We rent out forestry cranes and trailers, and our customers are hard on whatever hangs from the boom.
We want a hydraulic log grapple with its rotator and boom-tip hanger, supplied as one unit ready to bolt on.

1. Rated load 3,000 kg, with a rotator of the 30 kN class.
2. Encloses 0.18 m² of timber with the tips touching. Opens to at least 1,100 mm, yet also holds a single 65 mm pole.
3. At least 13 kN at the tips. Closes fully within 2.5 s.
4. Turns endlessly both ways: 700 N m rated, 900 N m peak, 40 rpm lightly loaded.
5. Our cranes give 230 bar through four G3/8 hoses: 42 l/min for the jaws and 20 l/min for turning. There is no electric supply at the tip.
6. Bolts to our boom's upright face: four M16 bolts on 170 x 90 mm. It must hang freely and swing at least 80 degrees away from the boom, 45 degrees toward it and 80 degrees to each side.
7. Grapple and rotator must each swap with the 30 kN units we own: 49.5 mm shaft, 22 mm cross pin 42 mm above the shaft's end, and an upper eye of 25 mm bore, 60 mm wide.
8. No more than 430 mm wide along the log below the rotator, to reach between trailer stakes. No more than 150 kg complete.
9. Customers will jam one jaw against a stump at full pressure. Nothing may stay bent.
10. It lives outdoors in mud, rain and bark. Hoses near the logs need protection. Every pivot can be greased, and its pins come out with hand tools in our yard.
11. We need 600 a year, at no more than 2,600 euro each.

**Design reasoning**

**What the stump and the load ask**

1. *Hanging load.* 3,000 kg plus a budget of 118 kg for the unit gives 30.6 kN. The chain of pieces from the boom bolts to the frame carries it, together with up to 900 N m of twist.

2. *Jammed jaw.* This case sizes the grapple. If one jaw stops, the whole cylinder effort passes through that jaw, so its tip force doubles.

**Gripping both a bundle and one pole**

3. *Two jaws that pass each other.* Jaws that meet tip to tip leave a hollow in which a 65 mm pole rolls. The outer jaw is 354 mm wide and the inner 314 mm. With 10 mm plates, the inner's plates pass with 10 mm to spare on each side, and the ends of its cross tube with 3 mm. The pivots are 520 mm apart and the tips about 626 mm below them. Screw heads bring the width to 383 mm.

4. *One cylinder across the frame.* It pushes both jaws apart above their pivots. A cylinder for each jaw would add a barrel, a seal set and two hoses, and would still need something to keep the jaws in step. The price rules that out. A diagonal link makes the jaws turn together.

5. *80 mm bore.* At 230 bar it pushes 115 kN. With the tips touching, 115 kN x 76 mm / 570 mm = 15.3 kN. A 75 mm bore would give 13.5 kN and leave almost nothing for friction. The 261 mm stroke takes 1.31 litres, or 1.9 s at 42 l/min. The barrel's 6 mm wall sees 23 x 80 / (2 x 6) = 153 MPa.

**Surviving the stump**

6. *Link.* The jammed case puts about 115 kN x 76 / 74 = 118 kN into it, and an estimated 139 kN at the worst angle. Two 20 mm bars flank the cylinder, so the force stays central. The cylinder's base pin also carries the link, so it is 45 mm; the rod, link and pivot pins are 35 mm.

7. *Wear steel, 450 HB, for frame sides, jaw plates, ears and cross tubes.* A jammed jaw plate bends at 15.8 kN x 301 mm / (10 x 86² / 6) = 386 MPa. I count on only 700 MPa of yield beside the welds and allow 0.6 of it, 420 MPa. S355 allows 213 MPa, so its plates would be 1.8 times as thick. Frame and jaws are about half the unit's mass, so that breaks the 150 kg limit. Cast jaws would need patterns; at 600 a year and this price, laser-cut plate on an 80 mm tube wins.

8. *Frame.* Two 8 mm sides stand plumb at the pivots, then lean in 35 degrees to a socket for the standard shaft. They take the pull between the pivots directly and enclose the cylinder and the lower part of its hoses.

**Turning without end**

9. *Direct vane motor.* A small motor with pinion and ring gear adds a gear set to keep clean, and still needs an oil swivel. Here one shaft is rotor, hanger and swivel. Ideally, 900 N m at 230 bar needs 246 cm³ a turn. Two lobes between 42 and 54 mm radius, 50 mm high, less five 8 mm vanes, give 314 cm³, or 1,150 N m before losses. At 40 rpm that takes 12.5 l/min.

10. *Bearings.* A 50 x 70 x 14 mm roller thrust bearing under the rotor carries the hanging load. The shaft runs in the iron bottom cover and in a bronze bush above. Five vanes do not balance, so these journals also take a side force, estimated at up to 39 kN.

11. *Body screws.* Ten M8 screws, class 12.9, clamp with 28 kN each. Pressure on half the area inside the O-ring gives 128 kN, and the load 31 kN: 159 kN against 280 kN.

**Hanging free, with hoses**

12. *Two crossed pins.* The hanger swings 50 degrees toward the boom and 90 away, where it meets a 20 mm bar between the fork's cheeks. The rotator swings 97 degrees sideways on its eye. The steel stops are there so that the hoses never become the stop.

13. *Hoses.* Four lines run from bulkhead unions in the fork to the rotator's head, in a fabric sleeve and behind a 10 mm steel guard. They bow 145 mm toward the boom for slack. Two more leave the shaft and enter the frame at its shoulders.

**Making, at 600 a year**

- Plates: laser-cut, most with their edges broken. Frame sides are also bent, at 24 mm inside radius.
- Bosses, socket, sleeves and pins: turned. Pivot and cylinder pins are 42CrMo4, hardened and ground.
- Weldments: wear steel is preheated. Joint bores are finished after welding, then masked for paint.
- Rotator covers: sand-cast ductile iron, since the upper one combines lug, ports and oil ways. Stator, shaft and vanes: 42CrMo4, machined and hardened.
- Cylinder: drawn tube, honed after its port boss is welded on; chromed rod.
- Bought: wrapped bronze bushes, thrust bearing, seals, screws, nipples, fittings and hoses.

**Assembly and service**

1. Weld, bore and coat the frame, jaws, link, hanger and fork; press in the bushes.
2. Build the rotator from the bottom cover up: shaft with shim and bearing, stator, vanes one at a time, top cover, screws from below. A trial assembly sets the shim's thickness. Pin the hanger to the fork and the rotator to the hanger.
3. Pin link and cylinder to the inner jaw and slide them into the frame.
4. Add the outer jaw, the cylinder's base pin, the four pivot pins and the cylinder's hose ends.
5. Enter the shaft in the socket until it lands, which lines up the cross holes in height. Fit the cross pin.
6. Connect hoses, grease, bleed and proof load.

Each joint pin has a welded flag with one M10 screw. The two hanger pins also have a spring pin to drive out.

**Check against the brief**

Five changes called for below aren't in the model yet: the plate over the rotor, the covers over the jaw hoses, the guard on the supply hoses' bow, the cylinder's check valve and the bush in the rotator's eye. All of them hold up its release.

1. *3,000 kg:* to be tested with a proof load. The cross pin sees only 63 MPa of shear, but frame sides and hanger hub need proof.
2. *0.18 m²:* met, about 0.19 m² on the layout between the jaws' inner edges and the frame's underside. *Opening:* met, 1,250 mm. *65 mm pole:* met on the layout, which closes on about 54 mm.
3. *13 kN:* 15.3 kN before friction, to be tested. *2.5 s:* met, 1.9 s.
4. *700 N m:* missed by my estimate, to be tested. With the full load hanging, estimated leakage takes nearly all of the 20 l/min, so it would barely turn. *900 N m:* missed. Torque dips at some angles, to an estimated 820 N m with a rotor 44 mm high. So stator, rotor and vanes are 50 mm high, for 820 x 50 / 44 = 932 N m. But with its leakage the peak wants about 23 l/min, more than the 20 supplied. The gap over the rotor is ground to 0.01 mm, but pressure and load open it, so a pressure-balanced plate in the top cover must hold it. The plate's area, seals and room beside the oil ways have to be worked out; the leakage left at full load and at the peak, the peak itself and up to 39 kN on the journals are then to be tested. *40 rpm:* to be tested; about 17 l/min with leakage at 100 bar.
5. *Supply:* met, four G3/8 unions and nothing electric.
6. *Boom bolts:* met, four 17.5 mm holes on 170 x 90 mm. *Swings:* met at the steel stops, 90, 50 and 97 degrees; hose slack at each end is to be tested.
7. *Interchange:* met, all the given sizes are kept.
8. *Width:* met, 383 mm. *Mass:* the pieces add up to about 137 kg, and to some 142 kg if the plate, covers, guard and valve take 5 kg, over my budget but within 150 kg; to be weighed.
9. *Jammed jaw:* to be tested. With the inner tube's 8 mm wall, the outer cross tube would see an estimated 570 MPa at its surface, above my 420 MPa. Its wall is therefore 14 mm, for 570 x (80⁴ - 64⁴) / (80⁴ - 52⁴) = 410 MPa. Outer pivot pins of 30 mm would reach about 860 MPa and rely on a deeper hardened skin; at 35 mm they see 860 x (30 / 35)³ = 542 MPa against about 750 MPa of yield in their core. The inner pivot pins are as thick, so that one boss and one bush serve all four. The tube passes by only 10 MPa on an estimate and the jaw plates by 34, so strain gauges must check both in the jam test. The inner tube's own stress in a jam has still to be worked out, and its 8 mm wall thickened if that exceeds 420 MPa.
10. *Greasing and pins:* met, with eleven nipples; new bushes need a press. *Hoses:* missed; the frame shields the jaw hoses only below its shoulders, and the bowed supply hoses have only their sleeve. Bolted steel covers must guard the jaw hoses above the shoulders. Their shape and screws have to be worked out, clear of the hose ends, the cross pin and the jaws as they open. The supply hoses' bow needs a spiral guard over its sleeve, supple enough for the hanger's whole swing. *Outdoors:* paint, zinc, a rod wiper and a V-ring under the rotator are drawn; how they keep out mud and rust is to be tested.
11. *Price:* not costed; quotes at 600 a year are needed before release. One cylinder, laser-cut plate and wrapped bushes serve it; hand-dressing the frame sides' edges and the added plate, covers, guard and valve work against it.

Two more weak spots: no valve on the cylinder holds the grip if a jaw hose bursts, and the rotator's eye has no bush, so a worn eye costs a top cover. The first could drop logs on someone, so a pilot-operated check valve must sit directly on the cylinder's closing port, with a relief valve of its own, since it shuts off the crane's when something forces the jaws open. Its room beside the jaw hoses is to be checked over the whole stroke. The second stays open too: a replaceable bush of 25 mm bore has to be worked into the lug.

design.py (build123d, millimetres) builds the pieces and their assembly, and ends with product, the parts list, where each made piece names the folder of its shop programs. Its other words: bodies: what moves as one, the first standing still; joins: how the copies of a body hold; joints: a tree, each at 0 in the pose drawn; holds_by: the pair that keeps a setting, or hand, or load; stops: copies that meet at the end of a range; loops: pins that close a linkage; followers: pushed along until they touch; springs: their two ends; cables: drawn only; order: each copy with the way it comes from, and how far; show: about six seconds of the product at work; stands: false if it is held, hung or bolted down; mounted: what a wall, door or bench holds; part_of: the larger machine; carries: the load of its use; yearly: how many are made in a year; spec: the ratings, loads, sizes and flows of such a product; drives: what moves each axis; tools: tool points with their payload. Part 1 of 3:

FILE: design.py
"""Hydraulic log grapple, 0.18 m2, with its 30 kN vane rotator, hanger and boom tip fork."""

import math

from build123d import *


# An outline is a list of corners (x, y, radius). A section of a round piece is a list of corners
# (diameter, z, chamfer), from the bore at the bottom outward, up and back in. A groove is (diameter, from z, to z).

# ---- Axes
PIVOT_Z = 626  # the jaws' pivot line over the floor
PIVOT_X = 260
ROTATOR_Z = 333  # the stator's underside over the pivot line
HEAD_TURN = -34  # the boom's heading against the frame
EYE_Z, BOOM_Z = 143, 318  # the hanger's two pins over the stator's underside
OUTER_RANGE, INNER_RANGE = (-81, 34.5), (-77.2, 41.3)  # shut, open
SWING_IN, SWING_OUT, EYE_SWING = 50, 90, 97.6  # toward the boom, away from it, and to each side

# ---- Fits and standard faces
RUN = 0.05  # taken off a shaft that runs
TIGHT = 0.065  # a wrapped bush's oversize in its H7 seat
CUT_PLAY = 0.4  # of a piece in the laser-cut hole that it is welded into
LEAD = 0.5  # lead-in of a bored hole
# The plates' cut edges are tumbled or broken in the making, and drawn square
PORT_D, PORT_PITCH, PORT_DRILL = 16.662, 1.337, 15.25  # ISO 228 G3/8
PORT_SPOT, PORT_TAP, PORT_DEEP = 26, 12, 16  # ISO 1179
OIL_D = 7
PIN_D, RAM_PIN_D, BASE_PIN_D, EYE_PIN_D = 30, 35, 45, 25  # the jaws' pivot pins are as thick as the rod's; the cylinder's base pin carries the link too
BUSH_L, LINK_BUSH_L = 30, 20
PIN_SEAT, RAM_SEAT, BASE_SEAT = 34, 39, 50  # ISO 3547 wrapped bushes

# ---- Frame; its weld beads are left off
FRAME_Y, FRAME_T, FRAME_BEND_R = 140, 8, 24  # high-strength plate bends at three thicknesses
KNEE_Z, LEAN, FOLD, FOLD_W, FOLD_TAPER = 55, 35, 40, 31, 70
KNEE_HALF = (241, 222)  # the side's half width below and above its main bend
FRAME_EDGE = [(192, -107, 25), (254, -42, 12), (303, -42, 41), (303, 42, 41), (247, 42, 20)]
FRAME_ARCH = 3
SHOULDER = ((176, 47), (27.5, 145))  # ends of the shoulder's fold, on the leaning face
SADDLE_HALF, SADDLE_Y = 19, (148.5, 156.1)  # where the leaning face meets the socket
WINDOW = [(-90, -53, 25), (90, -53, 25), (90, 8, 34), (-90, 8, 34)]
TAB_X, TAB_Z, TAB_W, TAB_PROUD, TAB_PLAY = 132, -85, 20, 2, 0.3
BELLY_L, DRAIN = 300, (150, 90)
TOP_Z, TOP_T, TOP_L, TOP_EDGE, TOP_END, TOP_HOLE = 166, 12, 100, 56, 30, 30
TOP_STEP_X, TOP_STEP = 30, 4  # the rod side's banjo passes under a step at the top plate's end; both ends are alike
SHAFT_D = 49.5  # the 30 kN rotator's standard shaft
SOCKET_D, SOCKET_TOP, SOCKET_BORE = 85, 251, 50
COLLAR_D, COLLAR_Z = 94, (17, 21, 24, 28)  # where the socket blends into the shoulders, over its foot
CROSS_Z, CROSS_D, CROSS_L, CROSS_HOLE = 220, 22, 110, 22.25  # the pin slides through socket and shaft
SPRING_PIN_D, SPRING_PIN_L, SPRING_PIN_X, CROSS_TURN = 6, 36, 44.1, 8  # they lie against the round socket, which lets the cross pin turn only so far
BOSS_D, BOSS_COLLAR, BOSS_IN, BOSS_OUT = 56, 70, 57, 5.5  # a jaw has 3 of end play over the collars
SOCKET_L = SOCKET_TOP - TOP_Z - TOP_T
SOCKET = [(SOCKET_BORE, 0, 1), (SOCKET_D, 0, 1), *((d, z, 0) for d, z in zip((SOCKET_D, COLLAR_D, COLLAR_D, SOCKET_D), COLLAR_Z)), (SOCKET_D, SOCKET_L, 1), (SOCKET_BORE, SOCKET_L, 1.5)]
PIVOT_BOSS = [(RAM_SEAT, -BOSS_IN, 1), (BOSS_D - CUT_PLAY, -BOSS_IN, 1), (BOSS_D - CUT_PLAY, 0, 0), (BOSS_COLLAR, 0, 0), (BOSS_COLLAR, BOSS_OUT, 2), (RAM_SEAT, BOSS_OUT, 1)]
CROSS_PIN = [(0, -CROSS_L / 2, 0), (CROSS_D - 2 * RUN, -CROSS_L / 2, 2), (CROSS_D - 2 * RUN, CROSS_L / 2, 2), (0, CROSS_L / 2, 0)]

# ---- Jaws: x outward from the pivot, y up
JAW_T, OUTER_W, INNER_W = 10, 354, 314
OUTER_EDGE = [(-109, -50, 30), (-37, 31, 280), (126, 89, 55), (211, -326, 330), (157, -555, 330), (6, -628, 3), (8, -609, 6), (125, -491, 325), (123, -289, 330), (60, -128, 130), (-61, -109, 110)]
INNER_EDGE = [(-112, -34, 27), (-29, 44, 245), (135, 55, 55), (187, -306, 360), (131, -549, 340), (-38, -619, 4), (-53, -615, 4), (110, -477, 335), (94, -243, 285), (59, -132, 140), (-73, -95, 110)]
OUTER_SLOT = [(-63, -57, 7), (-15, -65, 45), (25, -43, 21), (52, -93, 22), (-21, -100, 75)]
INNER_SLOT = [(-83, -45, 8), (-33, -58, 40), (29, -38, 21), (22, -98, 21), (-43, -89, 80)]
TUBE_D, OUTER_WALL, INNER_WALL, TUBE_PROUD, TUBE_EDGE = 80, 14, 8, 7, 0.5  # a jammed jaw strains the outer tube more
BEAD_D = 5  # the seam round each end of a tube, drawn as the ring of filler that makes it
OUTER_TUBE, INNER_TUBE = (85, 14), (89, -3)
OUTER_RAM, INNER_RAM = (-26, 72), (-18, 75)  # the cylinder's pins
INNER_LINK = (4, -74)  # the link's lower pin
EAR_Y, EAR_T, EAR_R, BASE_EAR_R, EAR_END = 69, 12, 30, 33, 70
OUTER_HEEL, INNER_HEEL = (*OUTER_TUBE, 46), (*INNER_TUBE, 50)  # the circle that an ear's edges run into, round the tube
INNER_HOLLOW = (88, 109, -60)  # blends the inner ear's back into its ring, behind the jaw plate
GUSSET_T, GUSSET_W, GUSSET_L, GUSSET_NOSE = 8, 45, 140, 8
OUTER_GUSSET, INNER_GUSSET = 13, 9  # degrees outward of plumb
LIP_T, LIP_LAND, LIP_BEVEL, LIP_TAIL, LIP_TAIL_W = 8, 5, 20, 40, 30
OUTER_LIP, INNER_LIP = ((8, -626), 38, 58, 0), ((-56, -626), 30, 76, 14)  # leading edge, slope, depth, cut corner
JAW_BOSS_L = (OUTER_W - INNER_W) / 2
JAW_BOSS = [(RAM_PIN_D, 0, 1), (BOSS_D, 0, 1), (BOSS_D, JAW_BOSS_L, 1), (RAM_PIN_D, JAW_BOSS_L, LEAD)]

# ---- Pins and flags
FLAG_T, FLAG_R, FLAG_TIP, FLAG_REACH, FLAG_WAIST, FLAG_HOLE = 6, 26, 13, 41, 40, 11
LINK_FLAG_R, LINK_FLAG_TIP, LINK_PIN_NECK = 19, 11.5, 24  # it passes the kidney slot
OUTER_FLAG, INNER_FLAG, OUTER_RAM_FLAG, INNER_RAM_FLAG, LINK_FLAG = 215, 211, 4, -18, 173
SCREW_D, SCREW_L, LOCK_T, WASHER_T = 10, 18, 2.2, 2  # spring washers DIN 127 M10 and DIN 7980 M8
PIN_PROUD, PIN_WELL_D, PIN_WELL_Z = FLAG_T + 3, 20, 1
GREASE_D, GREASE_DEEP, GREASE_OUT, NIPPLE_D, NIPPLE_TAP = 9, 124, 4, 10, 8  # DIN 71412 nipple, M10 x 1
GRIP_TURN = 50  # how far the jaws have shut on a middling load: there a cylinder pin's grease holes lie in its neutral plane
KEEPER_L, KEEPER_PLAY, KEEPER_END = 45, 0.5, 8  # a spring pin through the far end of each hanger pin

# ---- Link: two bars beside the cylinder
LINK_T, LINK_W, LINK_EYE, LINK_FLAT, LINK_NECK = 20, 28, 40, 10, 60  # the eyes have flats for the vises
LINK_Y = EAR_Y - 1 - LINK_T
EYE_D, EYE_L = 55, 2 * (EAR_Y - 1)
EYE = [(RAM_SEAT, -EYE_L / 2, 1), (EYE_D, -EYE_L / 2, 1), (EYE_D, EYE_L / 2, 1), (RAM_SEAT, EYE_L / 2, 1)]  # the link's sleeve and the rod's eye

# ---- Cylinder 80/40, z from the base pin toward the rod
BORE, BARREL_D, ROD_D, RAM_SHUT, STROKE = 80, 92, 40, 395, 261
TAIL_D, TAIL_Z, CUP_D, CUP_Z, SEAM_Z, BASE_Z, SPIGOT_D = 72, -50, 62, 33, 40, 44, 83
BASE_EYE_D, BASE_EYE_L = 58, 2 * (LINK_Y - 1)
PISTON_L, PISTON_STEP, ROD_THREAD, ROD_RELIEF, GLAND_L, GLAND_FLANGE, GLAND_THREAD = 31, 10, 30, 5, 34, 29, 83
CHROME = 0.02  # a side; the rod is ground under by so much
ROD_GROUND = ROD_D - RUN - 2 * CHROME
ROD_NECK, ROD_BEVEL, ROD_HORN = 31, (32.5, 28), 23  # short of the eye's middle: a groove takes the weld, flush with the rod and clear of the wiper
GLAND_Z = BASE_Z - PISTON_STEP + PISTON_L + STROKE
BARREL_END = GLAND_Z + GLAND_FLANGE
GLAND_NOSE, GLAND_PILOT, BORE_END, BORE_LEAD = 4.5, 16.5, GLAND_Z + 13, 2  # the honed bore runs on past the gland's rings
ROD_L = RAM_SHUT - (BASE_Z - PISTON_STEP)  # to the middle of its eye
PORT_BOSS_L, BASE_PORT, ROD_PORT, PORT_OFFSET = 14, (35, 23), (BARREL_D / 2, GLAND_Z), 3.5  # a port's seat: radius, z
SADDLE_DEEP = 2  # the rod side's boss straddles the barrel, whose wall stays whole
ROD_OIL_Z = GLAND_Z + 1.5  # the oil hole under it lies between the piston's seal and the gland's ring
CUP_FEED_R, CUP_FEED_DEEP = 26, 8
SET_D, SET_L, SET_Z = 6, 12, 5  # the set screw that locks the piston
CUP_SEAT, CUP_L, CUP_FLOOR = 26, 15, 6  # the guard of the rod eye's grease nipple
SPANNER_D, SPANNER_R, SPANNER_DEEP = 6, 34, 5
BASE = [(0, TAIL_Z, 0), (TAIL_D, TAIL_Z, 4), (TAIL_D, 2, 0), (BARREL_D, 12, 0), (BARREL_D, SEAM_Z, 3), (SPIGOT_D - 0.1, SEAM_Z, 0), (SPIGOT_D - 0.1, BASE_Z, 0.5), (CUP_D, BASE_Z, 0.5), (CUP_D, CUP_Z, 0), (0, CUP_Z, 0)]
BASE_EYE = [(BASE_SEAT, -BASE_EYE_L / 2, 1), (BASE_EYE_D - 0.1, -BASE_EYE_L / 2, 1), (BASE_EYE_D - 0.1, BASE_EYE_L / 2, 1), (BASE_SEAT, BASE_EYE_L / 2, 1)]
BARREL = [(SPIGOT_D, SEAM_Z, 0), (BARREL_D, SEAM_Z, 2.5), (BARREL_D, BARREL_END, 0.5), (GLAND_THREAD, BARREL_END, 0.5), (GLAND_THREAD, BORE_END + BORE_LEAD, 0), (BORE + 1.5, BORE_END + BORE_LEAD, 0), (BORE, BORE_END, 0), (BORE, BASE_Z + 2, 0), (SPIGOT_D, BASE_Z + 2, 0)]
BARREL_RELIEF = (GLAND_THREAD + 0.4, BORE_END + BORE_LEAD, GLAND_Z + GLAND_PILOT + 1)
PORT_BOSS = [(PORT_D, 0, 0), (PORT_SPOT - 0.4, 0, 0.5), (PORT_SPOT - 0.4, PORT_BOSS_L, 0.5), (PORT_D, PORT_BOSS_L, 0)]
SADDLE_BOSS = [(PORT_D, -SADDLE_DEEP, 0), (PORT_SPOT - 0.4, -SADDLE_DEEP, 0), *PORT_BOSS[2:]]
NIPPLE_GUARD = [(NIPPLE_D, 0, 0), (PORT_SPOT - 0.4, 0, 0.5), (PORT_SPOT - 0.4, CUP_L, 0.5), (PIN_WELL_D, CUP_L, 0.5), (PIN_WELL_D, CUP_FLOOR, 0), (NIPPLE_D, CUP_FLOOR, 0)]
ROD = [(0, 0, 0), (ROD_THREAD, 0, 1.5), (ROD_THREAD, PISTON_L, 0), (ROD_D - 3, PISTON_L, 0), (ROD_GROUND, PISTON_L + 4, 0), (ROD_GROUND, ROD_L - ROD_BEVEL[0], 0),
       (ROD_NECK, ROD_L - ROD_BEVEL[1], 0), (ROD_NECK, ROD_L - ROD_HORN, 0), (0, ROD_L - ROD_HORN, 0)]
ROD_GROOVE = (27, PISTON_L - ROD_RELIEF, PISTON_L)
PISTON = [(ROD_THREAD, 0, 0), (CUP_D - 4, 0, 1), (CUP_D - 4, PISTON_STEP, 0), (BORE - 0.5, PISTON_STEP, 0.5), (BORE - 0.5, PISTON_L, 0.5), (32, PISTON_L, 0.5), (32, PISTON_L - ROD_RELIEF, 0), (ROD_THREAD, PISTON_L - ROD_RELIEF, 0)]
PISTON_SEAL, PISTON_GUIDE = (69, 23, 27.2), (77, 12, 21.7)  # the seal lies on the side away from the base's weld
GLAND = [(ROD_D, 0, 1), (68, 0, 1), (68, GLAND_NOSE, 0), (BORE - 0.1, GLAND_NOSE, 0.5), (BORE - 0.1, GLAND_PILOT, 0), (GLAND_THREAD, GLAND_PILOT, 1), (GLAND_THREAD, GLAND_FLANGE, 0), (BARREL_D, GLAND_FLANGE, 0), (BARREL_D, GLAND_L, 1), (44, GLAND_L, 0.5), (44, 29, 0), (ROD_D, 29, 0)]
GLAND_RING, GLAND_RELIEF, ROD_SEAL, WIPER = (75.2, 6.5, 11.9), (80.6, GLAND_FLANGE - 2.4, GLAND_FLANGE), (48, 17.5, 23.8), (48, 27, 31)
BACK_UP_T = 1.4  # a back-up ring shares the O-ring's groove, on the side away from the oil

# ---- Rotator, z from the stator's underside, its ports toward -y
BODY_D, STATOR_D, PILOT_D, STATOR_H, RECESS, PILOT_PLAY, SIDE_PLAY = 158, 130, 126, 50, 6, 0.04, 0.03  # the covers' recesses hold the stator round
TOP_PLAY = 0.01  # over the rotor, where pressure and load open the gap; the shim is ground to leave it with the body screws tight
ROTOR_H = STATOR_H - SIDE_PLAY - TOP_PLAY  # the vanes are as long
MINOR_R, MAJOR_R, LAND, RAMP_END = 42, 54, 9, 54  # two lobes, 314 cm3 a turn
RAMP_R = (16, 45, 12)  # off the land, along the ramp and into the lobe: nowhere steeper than 27 degrees
BODY_RING_R, BODY_RING_W, BODY_RING_DEEP = 58, 3, 2  # an O-ring's groove in the face of each cover
BOLT_R, BOLTS, BOLT_D, BOLT_L, BOLT_HOLE, BOLT_DRILL, BOLT_TAP, BOLT_DEEP = 70, 10, 8, 80, 8.5, 6.8, 19, 23
DOWEL_D, DOWEL_L, DOWEL_R, DOWEL_DEEP = 6, 60, 50, 6
JOURNAL_D, STUB_D, STUB_TOP, SWIVEL_TOP = 50, 36, 92, 99
BEARING_D, BEARING_H, SHIM_T = 70, 14, 2  # ISO 104 roller thrust bearing 81110: 31 kN sink it by 0.013, under half the rotor's side play
WASHER_SEATS = (JOURNAL_D + 0.03, BEARING_D + 0.05)  # tight on the shaft, free in the cover
FOOT_Z, FLANGE_Z, CONE_D = -47, -20, (84, 112)
V_RING_D, V_RING_Z, CAP_T = 64, -37.5, 2
SHAFT_END = TOP_Z + TOP_T - ROTATOR_Z  # it lands on the socket's floor with the cross holes in line
SHAFT_PORT_Z, SHAFT_PORT_X, GALLERY_D, GALLERY_X, GALLERY_DEEP = -65, 21.5, 10.5, 7.2, 152
VANES, VANE_T, VANE_H, VANE_TIP_R, SLOT_R, SLOT_ROOT, FIRST_VANE = 5, 8, 22.5, 8, 18.5, 1, 18
# The shop has no profile grinder: ramps, lobes and vane tips are finish-milled in one cut and polished after hardening
VANE_SPRING_Z, VANE_SPRING_D, VANE_WIRE, VANE_COILS, VANE_FREE, POCKET_D, POCKET_DEEP = 12, 5, 0.5, 26, 39, 5.5, 17  # long, soft springs bear the vane's two strokes a turn for good
DECK_Z, CROWN_Z, NECK_R, FAN_R, FAN_HALF, DRAFT, CAST_R = 71, 103, 44, 56, 62, 2, 2.5
LUG_W, LUG_R, LUG_FOOT, LUG_CAST, LUG_DRAFT, LUG_LEDGE = 60, 30, 38, 68, 1.2, 107  # the 30 kN rotator's standard eye, 25 x 60
HEAD_PORT_Z, HEAD_PORT_R, HEAD_PORTS = 85, 53, (-45, -15, 15, 45)  # left, open, close, right
FEED_D, FEED_R, KIDNEY_R, KIDNEY_W, KIDNEY_DEEP, KIDNEY_ARC = 6.5, 37, 45, 12, 3, (21, 48)
FEED_W = 6  # a short slot joins each feed to its pocket, which so leaves the rotor's face a wide land
# Two ring grooves join opposite ramps. They lie in the outside of a pressed bush, shut off from each other and from the shaft
RING_A, RING_B, STUB_BUSH_TOP, CROSS_OIL_D, CROSS_OIL_END = (41, 54.5, 58.5), (41, 61, 65), 68, 5, 21
OIL_PLUG, SHUTTLE_PLUG, PLUG_SUNK = (6, 6.5), (8, 8.5), 3  # expander plugs, each on a step of its drilling: diameter, length
SWIVEL_SEALS, SWIVEL_RING = ((31.1, 70, 72.2), (31.1, 85.5, 87.7)), (30, 76, 81)  # ISO 7425-1
SWIVEL_RELIEF = [(STUB_D, 84, 0), (STUB_D + 1, 82.5, 0), (STUB_D + 1, 74.5, 0), (STUB_D, 73, 0)]  # the upper seal passes the oil hole untouched
SHAFT_PLUG_D, SHAFT_PLUG_L, SWIVEL_HOLE = 12, 10, 5.5
JOURNAL_SEAL = (57.5, -35, -31.8)  # ISO 7425-2
BOTTOM_COVER = [(V_RING_D, FOOT_Z, 0.5), (CONE_D[0], FOOT_Z, 3), (CONE_D[1], FLANGE_Z, 2), (BODY_D, FLANGE_Z, 2), (BODY_D, RECESS, 2), (PILOT_D, RECESS, LEAD), (PILOT_D, 0, 0), (WASHER_SEATS[1], 0, 0.3),
                (WASHER_SEATS[1], -BEARING_H - SHIM_T, 0), (JOURNAL_D, -BEARING_H - SHIM_T, 1), (JOURNAL_D, V_RING_Z, 0.5), (V_RING_D, V_RING_Z, 0)]
# A ball between two seats passes the higher of the motor's two pressures to a recess that joins the rooms
# under the vanes, and so holds them against the stator
UNDER_D, UNDER_Z, UNDER_W = 46, STATOR_H + 1.5, 5
SHUTTLE_Y, SHUTTLE_Z, SHUTTLE_BALL, SHUTTLE_WAY, SHUTTLE_OUT, SEAT_D, SEAT_L, SEAT_X = 34, 61, 5, 3.5, 3, 6.5, 10, 4.5
SHUTTLE_SPOT, SHUTTLE_SPOT_X = 11, -68  # a spot face in the rim starts the shuttle's drills square
SHUTTLE_STEPS = [(SHUTTLE_PLUG[0], -58.5), (SHUTTLE_PLUG[0] - 1, -15), (SEAT_D, -4.8), (SHUTTLE_BALL + 0.5, 3.9), (SHUTTLE_WAY, SHUTTLE_Y + 2)]  # diameter, x where it ends
SHUTTLE_SEAT = [(SHUTTLE_WAY, 0, 0), (SEAT_D + 0.035, 0, 0), (SEAT_D + 0.035, SEAT_L, 0.5), (SHUTTLE_WAY, SEAT_L, 0)]
TOP_COVER_BORE = [(0, SWIVEL_TOP, 0), (STUB_D, SWIVEL_TOP, 0), *SWIVEL_RELIEF, (STUB_D, STUB_BUSH_TOP + 1.5, 0), (STUB_D + 1, STUB_BUSH_TOP, 0), (UNDER_D, STUB_BUSH_TOP, 0), (UNDER_D, STATOR_H, LEAD), (PILOT_D, STATOR_H, 0), (PILOT_D, STATOR_H - RECESS, LEAD)]
TOP_COVER_RIM = [(BODY_D, STATOR_H - RECESS, 1), (BODY_D, DECK_Z, 4)]
STUB_TIGHT, STUB_SHRINK = 0.08, 0.07  # the press closes the bush's bore to size
STUB_BUSH = [(STUB_D + 1.5, UNDER_Z, 0), (UNDER_D + STUB_TIGHT, UNDER_Z, 0), (UNDER_D + STUB_TIGHT, STUB_BUSH_TOP, LEAD), (STUB_D + STUB_SHRINK, STUB_BUSH_TOP, 0), (STUB_D + STUB_SHRINK, UNDER_Z + 2, 0)]
PILOT, PILOT_L = PILOT_D - PILOT_PLAY, RECESS + 0.5
STATOR = [(2 * MINOR_R - 4, 0, 0), (PILOT, 0, LEAD), (PILOT, PILOT_L, 0), (STATOR_D, PILOT_L + 2, 0), (STATOR_D, STATOR_H - PILOT_L - 2, 0), (PILOT, STATOR_H - PILOT_L, 0), (PILOT, STATOR_H, LEAD), (2 * MINOR_R - 4, STATOR_H, 0)]
ROTOR_SHAFT = [(0, SHAFT_END, 0), (SHAFT_D, SHAFT_END, 2), (SHAFT_D, FOOT_Z - 1, 0), (JOURNAL_D - RUN, FOOT_Z + 1, 0), (JOURNAL_D - RUN, -BEARING_H - SHIM_T, 0), (WASHER_SEATS[0], 1 - BEARING_H - SHIM_T, 0), (WASHER_SEATS[0], SIDE_PLAY, 0), (2 * MINOR_R - 0.1, SIDE_PLAY, 0),
               (2 * MINOR_R - 0.1, STATOR_H - TOP_PLAY, 0), (STUB_D - RUN, STATOR_H - TOP_PLAY, 0), (STUB_D - RUN, STUB_TOP, 1), (0, STUB_TOP, 0)]
SHIM = [(JOURNAL_D + 0.2, 0, 0), (BEARING_D - 0.2, 0, 0), (BEARING_D - 0.2, SHIM_T + SIDE_PLAY, 0), (JOURNAL_D + 0.2, SHIM_T + SIDE_PLAY, 0.5)]
DUST_CAP = [(JOURNAL_D + 1.5, 0, 0), (V_RING_D + 0.09, 0, 0), (V_RING_D + 0.09, CAP_T, 0.3), (JOURNAL_D + 1.5, CAP_T, 0)]

# ---- Hose guard: bent from plate
GUARD_T, GUARD_R, GUARD_TURN, GUARD_CORNER, GUARD_LEG = 10, 25, 98, (72, -97), 106
GUARD_BAR = (85, 101)
GUARD_SIDE = [(10, 85, 30), (50, 74, 60), (88, 55, 12), (GUARD_LEG, 55, 4), (GUARD_LEG, 86, 6), (52, 91, 20), (30, 101, 20)]  # along the leg, z
GUARD_FOOT_X, GUARD_FOOT_W, GUARD_HOLE, GUARD_SCREW_L = 56, 22, 9, 25

# ---- Hanger and boom tip fork
HANGER_T, HANGER_W, HANGER_R, HANGER_GAP, HANGER_OVER = 10, 56, 32, LUG_W + 1, 9
TIE_Z, TIE_H, TIE_X = 235, 96, 16  # the ties close the hanger to a box from its hub to the lug, for the rotator's torque
FORK_GAP, CHEEK_T, HUB_D = 96, 15, 64
HUB = [(PIN_SEAT, 1 - FORK_GAP / 2, 1), (HUB_D, 1 - FORK_GAP / 2, 1), (HUB_D, FORK_GAP / 2 - 1, 1), (PIN_SEAT, FORK_GAP / 2 - 1, 1)]
FORK_FRONT, FORK_BACK, FORK_NECK, FORK_TOP = 135, 45, 205, 330
CHEEK_EDGE = [(0, -46, 30), (FORK_FRONT, 70, 60), (FORK_FRONT, FORK_TOP, 3), (FORK_BACK, FORK_TOP, 20), (FORK_BACK, FORK_NECK, 100), (-42, -4, 32)]  # toward the boom, up
END_W, END_H, END_T, END_WINDOW, BOOM_FLAG = 215, 134, 20, (70, 90), 70
END_HOLES, END_HOLE_D = (170, 90), 17.5  # ISO 273: four M16 bolts of the boom's tip
BULKHEAD_Z, BULKHEAD_T, BULKHEAD_L, BULKHEAD_HOLE, BUNDLE_Y, BULKHEAD_PITCH = 290, 10, 84, 17.5, 88, 42  # room for a spanner on each nut
# A bar between the cheeks ends the swing both ways: the hanger's front plate meets it, or the horn of its back plate
STOP_D, HORN_L, HORN_W = 20, 62, 36
STOP_Z = (HANGER_GAP - STOP_D) / 2
STOP_Y = ((HANGER_GAP + STOP_D) / 2 + HANGER_T - STOP_Z * math.sin(math.radians(SWING_IN))) / math.cos(math.radians(SWING_IN))

# ---- Hose fittings
SEAL_T, HEX_AF, HEX_L, NUT_L, STEM_D, HOSE_D, FERRULE_D, FERRULE_L, BANJO_H, BANJO_NECK = 2, 22, 6, 16, 10, 18, 23, 34, 17, 20
CRIMPS, CRIMP_R, CRIMP_DEEP = 8, 3, 0.5  # the marks of the crimping dies
LOCK_NUT_L, UNION_FREE = 7, 13  # a bulkhead union's nut, and the thread beyond it for the crane's hose
BOW, BOW_BEARING, BOW_Z = 145, 15, 342  # the supply hoses bow toward the boom: slack for the hanger's whole swing
JAW_HOSES = [  # places and headings: each hose loops down its own side of the barrel, with slack for the stroke
    [((-135, -13, 164), (-0.25, -0.35, -0.9)), ((-104, -65, 96), (0.85, -0.5, -0.3)), ((-19, -76, 108), (0.9, 0.15, 0.4))],
    [((143, 16, 164), (0.5, 0.5, -1)), ((73, 88, 46), (-1, 0.35, 0)), ((-62, 59, 110), (-1, -0.6, 0.95))],
]
BANJO_TURN = 45  # the rod side's banjo points at its hose's loop, which so bends on three diameters or more over the whole stroke
SHAFT_ELBOW, HEAD_ELBOW, ELBOW_TILTS = (48, 26, 6), (90, 12, 6), (-34, -10, 10, 34)  # bend, radius, straight


def polar(r, degrees, about=(0, 0)):
    return about[0] + r * math.cos(math.radians(degrees)), about[1] + r * math.sin(math.radians(degrees))


def outline(corners):
    """A face through corners that are rounded, each by its own radius."""
    points, arcs = [Vector(c[:2]) for c in corners], []
    for k, (b, corner) in enumerate(zip(points, corners)):
        back, on = (points[k - 1] - b).normalized(), (points[(k + 1) % len(points)] - b).normalized()
        half, r = math.radians(back.get_angle(on)) / 2, corner[2]
        arcs.append((b + back * (r / math.tan(half)), b + (back + on).normalized() * (r / math.sin(half) - r), b + on * (r / math.tan(half))))
    with BuildSketch() as sketch:
        with BuildLine():
            for before, arc, corner in zip(arcs[-1:] + arcs, arcs, corners):
                Line(before[2], arc[0])
                if corner[2]:
                    ThreePointArc(*arc)
        make_face()
    return facing_up(sketch.sketch)


def facing_up(sketch):
    face = sketch.face()
    return face if face.normal_at().Z > 0 else -face


def belt(circles):
    """The face inside a belt laid anticlockwise round circles (x, y, radius); a negative radius presses in from outside."""
    leaves = []
    for (x0, y0, r0), (x1, y1, r1) in zip(circles, circles[1:] + circles[:1]):
        leaves.append(math.degrees(math.atan2(y1 - y0, x1 - x0) - math.acos((r0 - r1) / math.hypot(x1 - x0, y1 - y0))))
    with BuildSketch() as sketch:
        with BuildLine():
            for k, (x, y, r) in enumerate(circles):
                a, b, (nx, ny, nr) = leaves[k - 1], leaves[k], circles[(k + 1) % len(circles)]
                sweep = (b - a) % 360 if r > 0 else -((a - b) % 360)
                ThreePointArc(*(polar(r, a + sweep * f, (x, y)) for f in (0, 0.5, 1)))
                Line(polar(r, b, (x, y)), polar(nr, b, (nx, ny)))
        make_face()
    return facing_up(sketch.sketch)


def chamfered(section):
    """A section's corners as (radius, z), with their chamfers."""
    points, out = [Vector(d / 2, z) for d, z, _ in section], []
    for k, (b, (_, _, c)) in enumerate(zip(points, section)):
        out += [b + (n - b).normalized() * c for n in (points[k - 1], points[(k + 1) % len(points)])] if c else [b]
    return [(p.X, p.Y) for p in out]


def turned(section, outside=(), inside=()):
    """The half section of a round piece, with its grooves, ready to revolve about z."""
    with BuildSketch(Plane.XZ) as sketch:
        Polygon(*chamfered(section), align=None)
        for grooves, side in ((outside, Align.MIN), (inside, Align.MAX)):
            for d, z0, z1 in grooves:
                with Locations((d / 2, z0)):
                    Rectangle(15, z1 - z0, align=(side, Align.MIN), mode=Mode.SUBTRACT)
    return sketch.sketch


def round_piece(section, outside=(), inside=()):
    with BuildPart() as piece:
        revolve(turned(section, outside, inside), Axis.Z)
    return piece.part


def ring(bore, d, h, c=0):
    return round_piece([(bore, 0, c), (d, 0, c), (d, h, c), (bore, h, c)])


def drilled(at, along, d, depth, point=True):
    """The room that a 118 degree drill, or a flat one, leaves: depth counts to the end of the full diameter."""
    tip = d / 2 / math.tan(math.radians(59)) * point
    return Plane(at, z_dir=along) * round_piece([(0, 0, 0), (d, 0, 0), (d, depth, 0), (0, depth + tip, 0)])


def tapped(at, along, d, pitch, thread, depth, point=True):
    tip = (d - pitch) / 2 / math.tan(math.radians(59)) * point
    return Plane(at, z_dir=along) * round_piece([(0, 0, 0), (d, 0, 0), (d, thread, 0), (d - pitch, thread, 0), (d - pitch, depth, 0), (0, depth + tip, 0)])


def bored(x, y, d, t):
    """The room of a bore through a plate, with a lead-in on both faces."""
    return Pos(x, y) * round_piece([(0, 0, 0), (d + 2 * LEAD, 0, 0), (d, LEAD, 0), (d, t - LEAD, 0), (d + 2 * LEAD, t, 0), (0, t, 0)])


def plate(face, t, bores=(), holes=()):
    """A laser-cut plate with bored holes and plain or tapped ones, each (x, y, diameter)."""
    with BuildPart() as piece:
        extrude(face, t, dir=(0, 0, 1))
        for x, y, d in bores:
            add(bored(x, y, d, t), mode=Mode.SUBTRACT)
        for x, y, d in holes:
            with Locations((x, y, t)):
                Hole(d / 2)
    return piece.part


def rectangle(x, y, r=0):
    return outline([(-x / 2, -y / 2, r), (x / 2, -y / 2, r), (x / 2, y / 2, r), (-x / 2, y / 2, r)])


# ---- Frame
BEND_OUT = FRAME_BEND_R + FRAME_T
KNEE_Y = KNEE_Z - BEND_OUT * math.tan(math.radians(LEAN / 2))  # where the main bend begins
TOP_HALF = FRAME_Y - FRAME_T / math.cos(math.radians(LEAN)) - (TOP_Z - KNEE_Z) * math.tan(math.radians(LEAN))


def side_lower():
    with BuildSketch() as sketch:
        add(outline([(-KNEE_HALF[0], KNEE_Y, 0), *((-x, y, r) for x, y, r in FRAME_EDGE[::-1]), (0, FRAME_EDGE[0][1] + FRAME_ARCH + 1, 3000), *FRAME_EDGE, (KNEE_HALF[0], KNEE_Y, 0)]))
        add(outline(WINDOW), mode=Mode.SUBTRACT)
        with Locations((-PIVOT_X, 0), (PIVOT_X, 0)):
            Circle(BOSS_D / 2, mode=Mode.SUBTRACT)
        with Locations((-TAB_X, TAB_Z), (TAB_X, TAB_Z)):
            SlotOverall(TAB_W + FRAME_T + 2 * TAB_PLAY, FRAME_T + TAB_PLAY, mode=Mode.SUBTRACT)
    return sketch.sketch


def side_upper():
    with BuildSketch() as sketch:
        with BuildLine():
            for s in (1, -1):
                Polyline((0, 0), (s * KNEE_HALF[1], 0), *((s * x, y) for x, y in SHOULDER), (s * SADDLE_HALF, SADDLE_Y[1]))
            ThreePointArc((-SADDLE_HALF, SADDLE_Y[1]), (0, SADDLE_Y[0]), (SADDLE_HALF, SADDLE_Y[1]))
        make_face()
    return facing_up(sketch.sketch)


def bent_by(plane, degrees):
    """The plane of a side's outer face after a bend that begins on the given plane's x axis."""
    return Plane(plane.location * Pos(0, 0, BEND_OUT) * Rot(degrees, 0, 0) * Pos(0, 0, -BEND_OUT))


def fold_planes(face):
    """Where each shoulder's fold begins on the leaning face: x along the fold, y outward."""
    (x0, y0), (x1, y1) = SHOULDER
    slope = math.degrees(math.atan2(y1 - y0, x0 - x1))
    return [Plane(face.location * Pos(s * (x0 + x1) / 2, (y0 + y1) / 2) * Rot(0, 0, -s * slope)) for s in (1, -1)]


def fold_face(side):
    """A shoulder's folded edge, which tapers toward its lower end."""
    h = math.dist(*SHOULDER) / 2
    return outline([(side * x, y, r) for x, y, r in ((-h, 0, 0), (h, 0, 0), (h, 3, 2), (h - FOLD_TAPER, FOLD_W, 60), (-h, FOLD_W, 5))])


def make_frame_side():
    """The outer face lies on z = 0, y is up."""
    knee, length = Plane((0, KNEE_Y, 0)), math.dist(*SHOULDER)
    leaning = bent_by(knee, LEAN)
    across = lambda plane, width: plane * Pos(0, 0, FRAME_T / 2) * Rot(90, 0, 0) * rectangle(width, FRAME_T)
    bend = lambda plane, width, degrees: Solid.revolve(across(plane, width), degrees, Axis(plane.origin + plane.z_dir * BEND_OUT, plane.x_dir))
    ends = [bent_by(knee, LEAN * f) * Pos(0, 0, FRAME_T / 2) * Rot(90, 0, 0) * rectangle(2 * (KNEE_HALF[0] * (1 - f) + KNEE_HALF[1] * f), 2 * FRAME_T) for f in (0, 0.25, 0.5, 0.75, 1)]
    main = bend(knee, 2 * KNEE_HALF[0] + 2, LEAN) & Solid.make_loft([f.outer_wire() for f in ends])
    folds = [(bend(p, length, FOLD), bent_by(p, FOLD) * fold_face(s), bent_by(p, FOLD).z_dir) for s, p in zip((1, -1), fold_planes(leaning))]
    upper = leaning * side_upper()
    with BuildPart() as piece:
        extrude(side_lower(), FRAME_T, dir=(0, 0, 1))
        add(main)
        extrude(upper, FRAME_T, dir=leaning.z_dir)
        for radius, flange, normal in folds:
            add(radius)
            extrude(flange, FRAME_T, dir=normal)
    return piece.part


def belly_face():
    with BuildSketch() as sketch:
        Rectangle(BELLY_L, 2 * (FRAME_Y - FRAME_T))
        with Locations((-TAB_X, 0), (TAB_X, 0)):
            RectangleRounded(TAB_W, 2 * (FRAME_Y + TAB_PROUD), 1.5)
        SlotOverall(*DRAIN, mode=Mode.SUBTRACT)
    return sketch.sketch


def make_belly_plate():
    return plate(belly_face(), FRAME_T)


def top_face():
    corner = [(TOP_L / 2, TOP_END / 2, 4), (TOP_EDGE / 2, TOP_HALF, 4)]
    half = corner + [(-x, y, r) for x, y, r in corner[::-1]]
    return outline(half + [(-x, -y, r) for x, y, r in half])


def make_top_plate():
    """Its edges are bevelled to lie flat against the leaning sides."""
    with BuildPart() as piece:
        extrude(top_face(), TOP_T, dir=(0, 0, 1))
        with BuildSketch(Plane.YZ):
            Trapezoid(2 * TOP_HALF, TOP_T, 90 - LEAN, align=(Align.CENTER, Align.MIN))
        extrude(amount=TOP_L, both=True, mode=Mode.INTERSECT)
        Hole(TOP_HOLE / 2)
        with Locations(*((s * (TOP_STEP_X + TOP_L / 2), 0, 0) for s in (1, -1))):
            Box(TOP_L, 2 * TOP_HALF, 2 * TOP_STEP, mode=Mode.SUBTRACT)
    return piece.part


def make_socket():
    with BuildPart() as piece:
        revolve(turned(SOCKET), Axis.Z)
        with Locations((0, 0, CROSS_Z - TOP_Z - TOP_T)):
            Cylinder(CROSS_D / 2, SOCKET_D + 2, rotation=(0, 90, 0), mode=Mode.SUBTRACT)
    return piece.part


def make_pivot_boss():
    return round_piece(PIVOT_BOSS)


def make_cross_pin():
    with BuildPart() as piece:
        revolve(turned(CROSS_PIN), Axis.Z)
        with Locations((0, 0, -SPRING_PIN_X), (0, 0, SPRING_PIN_X)):
            Cylinder(SPRING_PIN_D / 2, CROSS_D + 2, rotation=(90, 0, 0), mode=Mode.SUBTRACT)
    return piece.part


# ---- Jaws
def flag_screw(pin, degrees):
    return (*polar(FLAG_REACH, degrees, pin), SCREW_D)


PIVOT_BORE = (0, 0, RAM_PIN_D)
OUTER_PLATE_HOLES = [PIVOT_BORE], [flag_screw((0, 0), OUTER_FLAG)]
INNER_PLATE_HOLES = [PIVOT_BORE], [flag_screw((0, 0), INNER_FLAG)]
OUTER_EAR_HOLES = [PIVOT_BORE, (*OUTER_RAM, BASE_PIN_D)], [flag_screw(OUTER_RAM, OUTER_RAM_FLAG)]
INNER_EAR_HOLES = [PIVOT_BORE, (*INNER_RAM, RAM_PIN_D), (*INNER_LINK, RAM_PIN_D)], [flag_screw(INNER_RAM, INNER_RAM_FLAG), flag_screw(INNER_LINK, LINK_FLAG)]


def jaw_face(edge, slot, tube):
    with BuildSketch() as sketch:
        add(outline(edge))
        add(outline(slot), mode=Mode.SUBTRACT)
        with Locations(tube):
            Circle((TUBE_D + CUT_PLAY) / 2, mode=Mode.SUBTRACT)
    return sketch.sketch


def make_outer_plate():
    return plate(jaw_face(OUTER_EDGE, OUTER_SLOT, OUTER_TUBE), JAW_T, *OUTER_PLATE_HOLES)


def make_inner_plate():
    return plate(jaw_face(INNER_EDGE, INNER_SLOT, INNER_TUBE), JAW_T, *INNER_PLATE_HOLES)


def ear_face(tube, lobes):
    """An outer ear sits on half of the tube."""
    with BuildSketch() as sketch:
        add(belt(lobes))
        with Locations(Pos(*tube) * Rot(0, 0, EAR_END - 90)):
            Circle(TUBE_D / 2 + 0.05, mode=Mode.SUBTRACT)
            Rectangle(TUBE_D, 3 * TUBE_D, align=(Align.MIN, Align.CENTER), mode=Mode.SUBTRACT)
    return sketch.sketch


def ring_ear_face(tube, lobes):
    """An inner ear goes round the tube and is welded all round"""
    with BuildSketch() as sketch:
        add(belt(lobes))
        with Locations(tube):
            Circle((TUBE_D + CUT_PLAY) / 2, mode=Mode.SUBTRACT)
    return sketch.sketch


OUTER_LOBES = [OUTER_HEEL, (*OUTER_RAM, BASE_EAR_R), (0, 0, EAR_R)]
INNER_LOBES = [INNER_HEEL, INNER_HOLLOW, (*INNER_RAM, EAR_R), (*polar(FLAG_REACH, LINK_FLAG, INNER_LINK), 15), (*INNER_LINK, EAR_R)]


def make_outer_ear():
    return plate(ear_face(OUTER_TUBE, OUTER_LOBES), EAR_T, *OUTER_EAR_HOLES)


def make_inner_ear():
    return plate(ring_ear_face(INNER_TUBE, INNER_LOBES), EAR_T, *INNER_EAR_HOLES)


def tube_section(width, wall):
    bore, end = TUBE_D - 2 * wall, width / 2 + TUBE_PROUD
    return [(d, z, TUBE_EDGE) for d, z in ((bore, -end), (TUBE_D, -end), (TUBE_D, end), (bore, end))]


def make_outer_tube():
    return round_piece(tube_section(OUTER_W, OUTER_WALL))


def make_inner_tube():
    return round_piece(tube_section(INNER_W, INNER_WALL))


def make_tube_seam():
    return o_ring(TUBE_D, BEAD_D)


def make_gusset():
    """x runs down the jaw plate, y along the tube; the corner is cut to clear the tube's weld."""
    n = GUSSET_NOSE
    return plate(outline([(n, 0, 0), (GUSSET_L, 0, 0), (GUSSET_L, n, 2), (n, GUSSET_W, 2), (0, GUSSET_W, 0), (0, n, 0)]), GUSSET_T)


def lip_face(width, depth, corner):
    """x runs back from the leading edge; a tail follows each jaw plate."""
    h = width / 2 - JAW_T
    half = [(0, h - corner, 4), (corner, h, 0)] if corner else [(0, h, 0)]
    half += [(depth + LIP_TAIL, h, 0), (depth + LIP_TAIL, h - 6, 2), (depth, h - LIP_TAIL_W, 20)]
    return outline([(x, -y, r) for x, y, r in half] + half[::-1])


def lip(width, size):
    with BuildPart() as piece:
        extrude(lip_face(width, *size[2:]), LIP_T, dir=(0, 0, 1))
        with BuildSketch(Plane.XZ):
            rise = LIP_T - LIP_LAND
            Polygon((0, 0), (rise / math.tan(math.radians(LIP_BEVEL)), 0), (0, rise), align=None)
        extrude(amount=width, both=True, mode=Mode.SUBTRACT)
    return piece.part


def make_outer_lip():
    return lip(OUTER_W, OUTER_LIP)


def make_inner_lip():
    return lip(INNER_W, INNER_LIP)


def make_jaw_boss():
    return round_piece(JAW_BOSS)


# ---- Link
OUTER_PIN = Vector(-PIVOT_X - OUTER_RAM[0], 0, PIVOT_Z + OUTER_RAM[1])
INNER_PIN = Vector(PIVOT_X + INNER_RAM[0], 0, PIVOT_Z + INNER_RAM[1])
LINK_PIN = Vector(PIVOT_X + INNER_LINK[0], 0, PIVOT_Z + INNER_LINK[1])
LINK_L, RAM_L = (LINK_PIN - OUTER_PIN).length, (INNER_PIN - OUTER_PIN).length


def link_face():
    neck, y = LINK_FLAT + LINK_NECK + 10, LINK_W / 2 + LINK_NECK
    half = [(0, 0, LINK_EYE), (LINK_FLAT, 0, LINK_EYE), (neck, -y, -LINK_NECK), (LINK_L - neck, -y, -LINK_NECK), (LINK_L - LINK_FLAT, 0, LINK_EYE)]
    with BuildSketch() as sketch:
        add(belt(half + [(LINK_L - x, -y, r) for x, y, r in half]))
        with Locations((LINK_L, 0)):
            Circle((EYE_D + CUT_PLAY) / 2, mode=Mode.SUBTRACT)
    return sketch.sketch


def make_link_bar():
    return plate(link_face(), LINK_T, [(0, 0, BASE_SEAT)])


def make_link_sleeve():
    return round_piece(EYE)


# ---- Pins: z = 0 is the flag's underside. Each is (diameter, grip, diameter in the flag, depths of the grease outlets, their angle from the flag, depth of the keeper)
EAR_OUT = EAR_Y + EAR_T
BOSS_MIDDLE = FRAME_Y - (BOSS_IN - BOSS_OUT) / 2
EYE_KEEPER, BOOM_KEEPER = (w + KEEPER_PLAY + SPRING_PIN_D / 2 for w in (HANGER_GAP + 2 * HANGER_T, FORK_GAP + 2 * CHEEK_T))

OUTER_PIVOT_PIN = (RAM_PIN_D, OUTER_W / 2 - EAR_Y, PIN_D, [OUTER_W / 2 - BOSS_MIDDLE], 90, None)
INNER_PIVOT_PIN = (RAM_PIN_D, INNER_W / 2 - EAR_Y, PIN_D, [INNER_W / 2 - BOSS_MIDDLE], 90, None)
CYLINDER_PIN = (BASE_PIN_D, 2 * EAR_OUT + 3, RAM_PIN_D, [EAR_OUT + s * (LINK_Y + LINK_T / 2) for s in (-1, 0, 1)], 90 - GRIP_TURN + OUTER_RAM_FLAG, None)
ROD_PIN = (RAM_PIN_D, 2 * EAR_OUT + 3, RAM_PIN_D, [EAR_OUT], 90 + GRIP_TURN - INNER_RAM_FLAG, None)
LOWER_LINK_PIN = (RAM_PIN_D, 2 * EAR_OUT + 3, LINK_PIN_NECK, [EAR_OUT], 90, None)
EYE_PIN = (EYE_PIN_D, EYE_KEEPER + KEEPER_END, EYE_PIN_D, [HANGER_GAP / 2 + HANGER_T], 90, EYE_KEEPER)
BOOM_PIN = (PIN_D, BOOM_KEEPER + KEEPER_END, PIN_D, [FORK_GAP / 2 + CHEEK_T], 90, BOOM_KEEPER)


def pin_section(d, grip, neck, *_):
    """A wide end has a well that guards its grease nipple."""
    step = [(d - RUN, 0, 0), (neck - RUN, 0, 0)] if neck < d else []
    end = [(PIN_WELL_D, PIN_PROUD, 0.5), (PIN_WELL_D, PIN_WELL_Z, 0), (0, PIN_WELL_Z, 0)] if neck >= PIN_D else [(0, PIN_PROUD, 0)]
    return [(0, -grip, 0), (d - RUN, -grip, 1.5), *step, (neck - RUN, PIN_PROUD, 1), *end]


def nipple_z(size):
    return pin_section(*size)[-1][1]


def grease_ways(size):
    """Each is (mouth, direction, depth), from a nipple down the pin's middle. An outlet past the drill's reach has a nipple of its own in the far end"""
    grip, outlets, seat = size[1], size[3], nipple_z(size)
    near = ((0, 0, seat), (0, 0, -1), seat + max(z for z in outlets if z < GREASE_DEEP) + GREASE_OUT)
    return [near, *(((0, 0, -grip), (0, 0, 1), grip - z + GREASE_OUT) for z in outlets if z >= GREASE_DEEP)]


def grease_outlets(size):
    """Each is (mouth, direction, depth), square to the pin."""
    d, _, _, outlets, angle, _ = size
    return [((*polar(d / 2 + GREASE_OUT, angle), -z), (*polar(-1, angle), 0), d / 2 + GREASE_OUT) for z in outlets]


def pin(size):
    d, keeper = size[0], size[5]
    with BuildPart() as piece:
        revolve(turned(pin_section(*size)), Axis.Z)
        add([tapped(mouth, way, NIPPLE_D, NIPPLE_D - GREASE_D, NIPPLE_TAP, depth) for mouth, way, depth in grease_ways(size)], mode=Mode.SUBTRACT)
        add([drilled(mouth, way, GREASE_OUT, depth) for mouth, way, depth in grease_outlets(size)], mode=Mode.SUBTRACT)
        if keeper:
            with Locations((0, 0, -keeper)):
                Cylinder(SPRING_PIN_D / 2, d + 2, rotation=(90, 0, 0), mode=Mode.SUBTRACT)
    return piece.part


def make_outer_pivot_pin():
    return pin(OUTER_PIVOT_PIN)


def make_inner_pivot_pin():
    return pin(INNER_PIVOT_PIN)


def make_cylinder_pin():
    return pin(CYLINDER_PIN)


def make_rod_pin():
    return pin(ROD_PIN)


def make_link_pin():
    return pin(LOWER_LINK_PIN)


def make_eye_pin():
    return pin(EYE_PIN)


def make_boom_pin():
    return pin(BOOM_PIN)


def flag(bore, r=FLAG_R, tip=FLAG_TIP, waist=True):
    hollow = [(FLAG_REACH, s * (FLAG_WAIST + tip + 1), -FLAG_WAIST) for s in (-1, 1)] if waist else []
    return plate(belt([(0, 0, r), *hollow[:1], (FLAG_REACH, 0, tip), *hollow[1:]]), FLAG_T, holes=[(0, 0, bore - RUN + CUT_PLAY), (FLAG_REACH, 0, FLAG_HOLE)])


def make_flag():
    return flag(PIN_D)


def make_cylinder_flag():
    return flag(RAM_PIN_D)


def make_link_flag():
    return flag(LINK_PIN_NECK, LINK_FLAG_R, LINK_FLAG_TIP, False)


def make_eye_flag():
    return flag(EYE_PIN_D)


# ---- Cylinder: ports toward +x, pins along y
def port_seat(seat, to):
    """The spot face for a port's boss, and the oil hole under it down to radius to."""
    r, z = seat
    return drilled((BARREL_D / 2 + 1, 0, z), (-1, 0, 0), PORT_SPOT, BARREL_D / 2 + 1 - r, False) + drilled((r, 0, z + PORT_OFFSET), (-1, 0, 0), OIL_D, r - to)


def make_cylinder_base():
    with BuildPart() as piece:
        revolve(turned(BASE), Axis.Z)
        Cylinder(BASE_EYE_D / 2, BARREL_D + 2, rotation=(90, 0, 0), mode=Mode.SUBTRACT)
        add(port_seat(BASE_PORT, CUP_FEED_R - 3), mode=Mode.SUBTRACT)
        add(drilled((CUP_FEED_R, 0, CUP_Z), (0, 0, -1), OIL_D + 1, CUP_FEED_DEEP), mode=Mode.SUBTRACT)
    return piece.part


def make_base_eye():
    return round_piece(BASE_EYE)


def make_barrel():
    with BuildPart() as piece:
        revolve(turned(BARREL, inside=[BARREL_RELIEF]), Axis.Z)
        add(drilled((BARREL_D / 2, 0, ROD_OIL_Z), (-1, 0, 0), OIL_D, BARREL_D - BORE), mode=Mode.SUBTRACT)
    return piece.part


def make_port_boss():
    return round_piece(PORT_BOSS)


def make_saddle_boss():
    with BuildPart() as piece:
        revolve(turned(SADDLE_BOSS), Axis.Z)
        with Locations((0, 0, -BARREL_D / 2)):
            Cylinder(BARREL_D / 2, 2 * PORT_SPOT, rotation=(0, 90, 0), mode=Mode.SUBTRACT)
    return piece.part


def make_rod():
    with BuildPart() as piece:
        revolve(turned(ROD, [ROD_GROOVE]), Axis.Z)
        with Locations((0, 0, ROD_L)):
            Cylinder(EYE_D / 2, ROD_D + 2, rotation=(90, 0, 0), mode=Mode.SUBTRACT)
    return piece.part


def make_rod_eye():
    with BuildPart() as piece:
        revolve(turned(EYE), Axis.Z)
        add(drilled((CUP_SEAT, 0, 0), (1, 0, 0), PORT_SPOT, 4, False), mode=Mode.SUBTRACT)
        add(drilled((CUP_SEAT, 0, 0), (-1, 0, 0), GREASE_OUT, CUP_SEAT / 2), mode=Mode.SUBTRACT)
    return piece.part


def make_nipple_guard():
    return round_piece(NIPPLE_GUARD)


def make_piston():
    with BuildPart() as piece:
        revolve(turned(PISTON, [PISTON_SEAL, PISTON_GUIDE]), Axis.Z)
        add(drilled((BORE / 2, 0, SET_Z), (-1, 0, 0), SET_D, BORE / 2, False), mode=Mode.SUBTRACT)
    return piece.part


def make_gland():
    with BuildPart() as piece:
        revolve(turned(GLAND, [GLAND_RING, GLAND_RELIEF], [ROD_SEAL, WIPER]), Axis.Z)
        for k in range(4):
            add(drilled((*polar(SPANNER_R, 45 + 90 * k), GLAND_L), (0, 0, -1), SPANNER_D, SPANNER_DEEP), mode=Mode.SUBTRACT)
    return piece.part


# ---- Rotator. A bearing is an angle about z from the ports' side
def toward(bearing, r=1, z=0):
    return Vector(*polar(r, bearing - 90), z)


BOLT_PLACES = [toward(360 / BOLTS * k, BOLT_R) for k in range(BOLTS)]
DOWEL_PLACES = [toward(a, DOWEL_R) for a in (0, 180)]
GUARD_PLACES = [toward(a, BOLT_R) for a in (90, 270)]
VANE_BEARINGS = [FIRST_VANE + 360 / VANES * k for k in range(VANES)]  # in the stator
RAMP_FOOT = Vector(polar(MINOR_R + RAMP_R[0], FIRST_VANE - LAND))  # the middle of a ramp's first arc, seen along the first vane, which has begun to climb it
LOW_TIP = RAMP_FOOT.X - math.sqrt((RAMP_R[0] + VANE_TIP_R) ** 2 - RAMP_FOOT.Y**2) + VANE_TIP_R
VANE_TIPS = [LOW_TIP if min(a % 180, -a % 180) < RAMP_END else MAJOR_R for a in VANE_BEARINGS]
SLOT_ANGLES = [a - 90 + HEAD_TURN for a in VANE_BEARINGS]  # in the shaft, from x
# Each ramp of the stator has a feed: (bearing, the ring groove that joins it to the opposite one, its height)
FEEDS = [(HEAD_PORTS[3], RING_A, HEAD_PORT_Z), (HEAD_PORTS[3] + 180, RING_A, RING_A[2] + 2), (HEAD_PORTS[0], RING_B, HEAD_PORT_Z), (HEAD_PORTS[0] + 180, RING_B, RING_B[2] + 2)]
SHUTTLE_MOUTH = Vector(SHUTTLE_SPOT_X, SHUTTLE_Y, SHUTTLE_Z)
SHUTTLE_TRAVEL = SEAT_X - math.sqrt(SHUTTLE_BALL**2 - SHUTTLE_WAY**2) / 2


def middle(groove):
    return (groove[1] + groove[2]) / 2


def port(at, along):
    """The room of a G3/8 port with its spot face."""
    return Plane(at, z_dir=along) * round_piece([(0, -6, 0), (PORT_SPOT, -6, 0), (PORT_SPOT, 0, 0), (PORT_D, 0, 0), (PORT_D, PORT_TAP, 0), (PORT_DRILL, PORT_TAP, 0), (PORT_DRILL, PORT_DEEP, 0), (0, PORT_DEEP, 0)])


def head_ways():
    """The holes on from the ports, (mouth, direction, depth): the outer two to the motor's feeds, the inner two slanting to the swivel."""
    ways = [(toward(a, HEAD_PORT_R, HEAD_PORT_Z), -toward(a), HEAD_PORT_R - FEED_R + 5) for a in (HEAD_PORTS[0], HEAD_PORTS[3])]
    for bearing, z in zip(HEAD_PORTS[1:3], ((STUB_TOP + SWIVEL_TOP) / 2 - 1, middle(SWIVEL_RING))):
        mouth, end = toward(bearing, HEAD_PORT_R, HEAD_PORT_Z), toward(bearing, STUB_D / 2, z)
        ways.append((mouth, (end - mouth).normalized(), (end - mouth).length + 2))
    return ways


def kidneys():
    with BuildSketch() as sketch:
        for turn in (0, 180):
            for side in (1, -1):
                SlotArc(Edge.make_three_point_arc(*(toward(turn + side * a, KIDNEY_R) for a in (KIDNEY_ARC[0], sum(KIDNEY_ARC) / 2, KIDNEY_ARC[1]))), KIDNEY_W)
        for bearing, _, _ in FEEDS:
            SlotCenterPoint(toward(bearing, (FEED_R + KIDNEY_R) / 2), toward(bearing, KIDNEY_R), FEED_W)
    return sketch.sketch


def body_groove(z):
    with BuildSketch(Plane.XY.offset(z)) as sketch:
        Circle(BODY_RING_R + BODY_RING_W / 2)
        Circle(BODY_RING_R - BODY_RING_W / 2, mode=Mode.SUBTRACT)
    return sketch.sketch


def cast_lug():
    top = EYE_Z + LUG_R
    with BuildPart() as piece:
        with BuildSketch(Plane.XZ):
            add(belt([(0, EYE_Z, LUG_R), (1 - LUG_FOOT, DECK_Z - 2, 1), (LUG_FOOT - 1, DECK_Z - 2, 1)]))
        extrude(amount=LUG_CAST / 2, both=True)
        with BuildSketch(Plane.YZ):
            with Locations((0, DECK_Z)):
                Trapezoid(LUG_CAST, top + 1 - DECK_Z, 90 - LUG_DRAFT, align=(Align.CENTER, Align.MIN))
        extrude(amount=LUG_FOOT, both=True, mode=Mode.INTERSECT)
    return piece.part


def cast_neck():
    """The neck, with the fan that takes the four ports."""
    with BuildPart() as piece:
        with BuildSketch(Plane.XY.offset(DECK_Z)) as plan:
            with BuildLine():
                CenterArc((0, 0), FAN_R, -90 - FAN_HALF, 2 * FAN_HALF)
                CenterArc((0, 0), NECK_R, FAN_HALF - 60, 300 - 2 * FAN_HALF)
                for s in (1, -1):
                    Line(toward(s * FAN_HALF, FAN_R), toward(s * (FAN_HALF + 30), NECK_R))
            make_face()
            fillet(plan.vertices(), 8)
        extrude(amount=CROWN_Z - DECK_Z, dir=(0, 0, 1), taper=DRAFT)
        fillet(piece.edges().group_by(Axis.Z)[-1], 3)
    return piece.part


def footed(body, z, r):
    """A body on a slab whose top is at z, with a fillet between them."""
    with BuildPart() as piece:
        with Locations((0, 0, z)):
            Cylinder(BOLT_R, 2, align=(Align.CENTER, Align.CENTER, Align.MAX))
        add(body)
        fillet(piece.faces().filter_by(Plane.XY).filter_by_position(Axis.Z, z, z)[0].inner_wires()[0].edges(), r)
    return piece.part


def head_casting():
    """What stands on the top cover's deck, as cast."""
    lug, neck = cast_lug(), cast_neck()
    crown = extrude(offset(neck.faces().sort_by(Axis.Z)[-1], -0.5), 2 * CAST_R, dir=(0, 0, 1))
    return footed(neck, DECK_Z, CAST_R) + footed(lug, DECK_Z, CAST_R - 0.5) + (footed(lug, CROWN_Z, CAST_R) & crown)
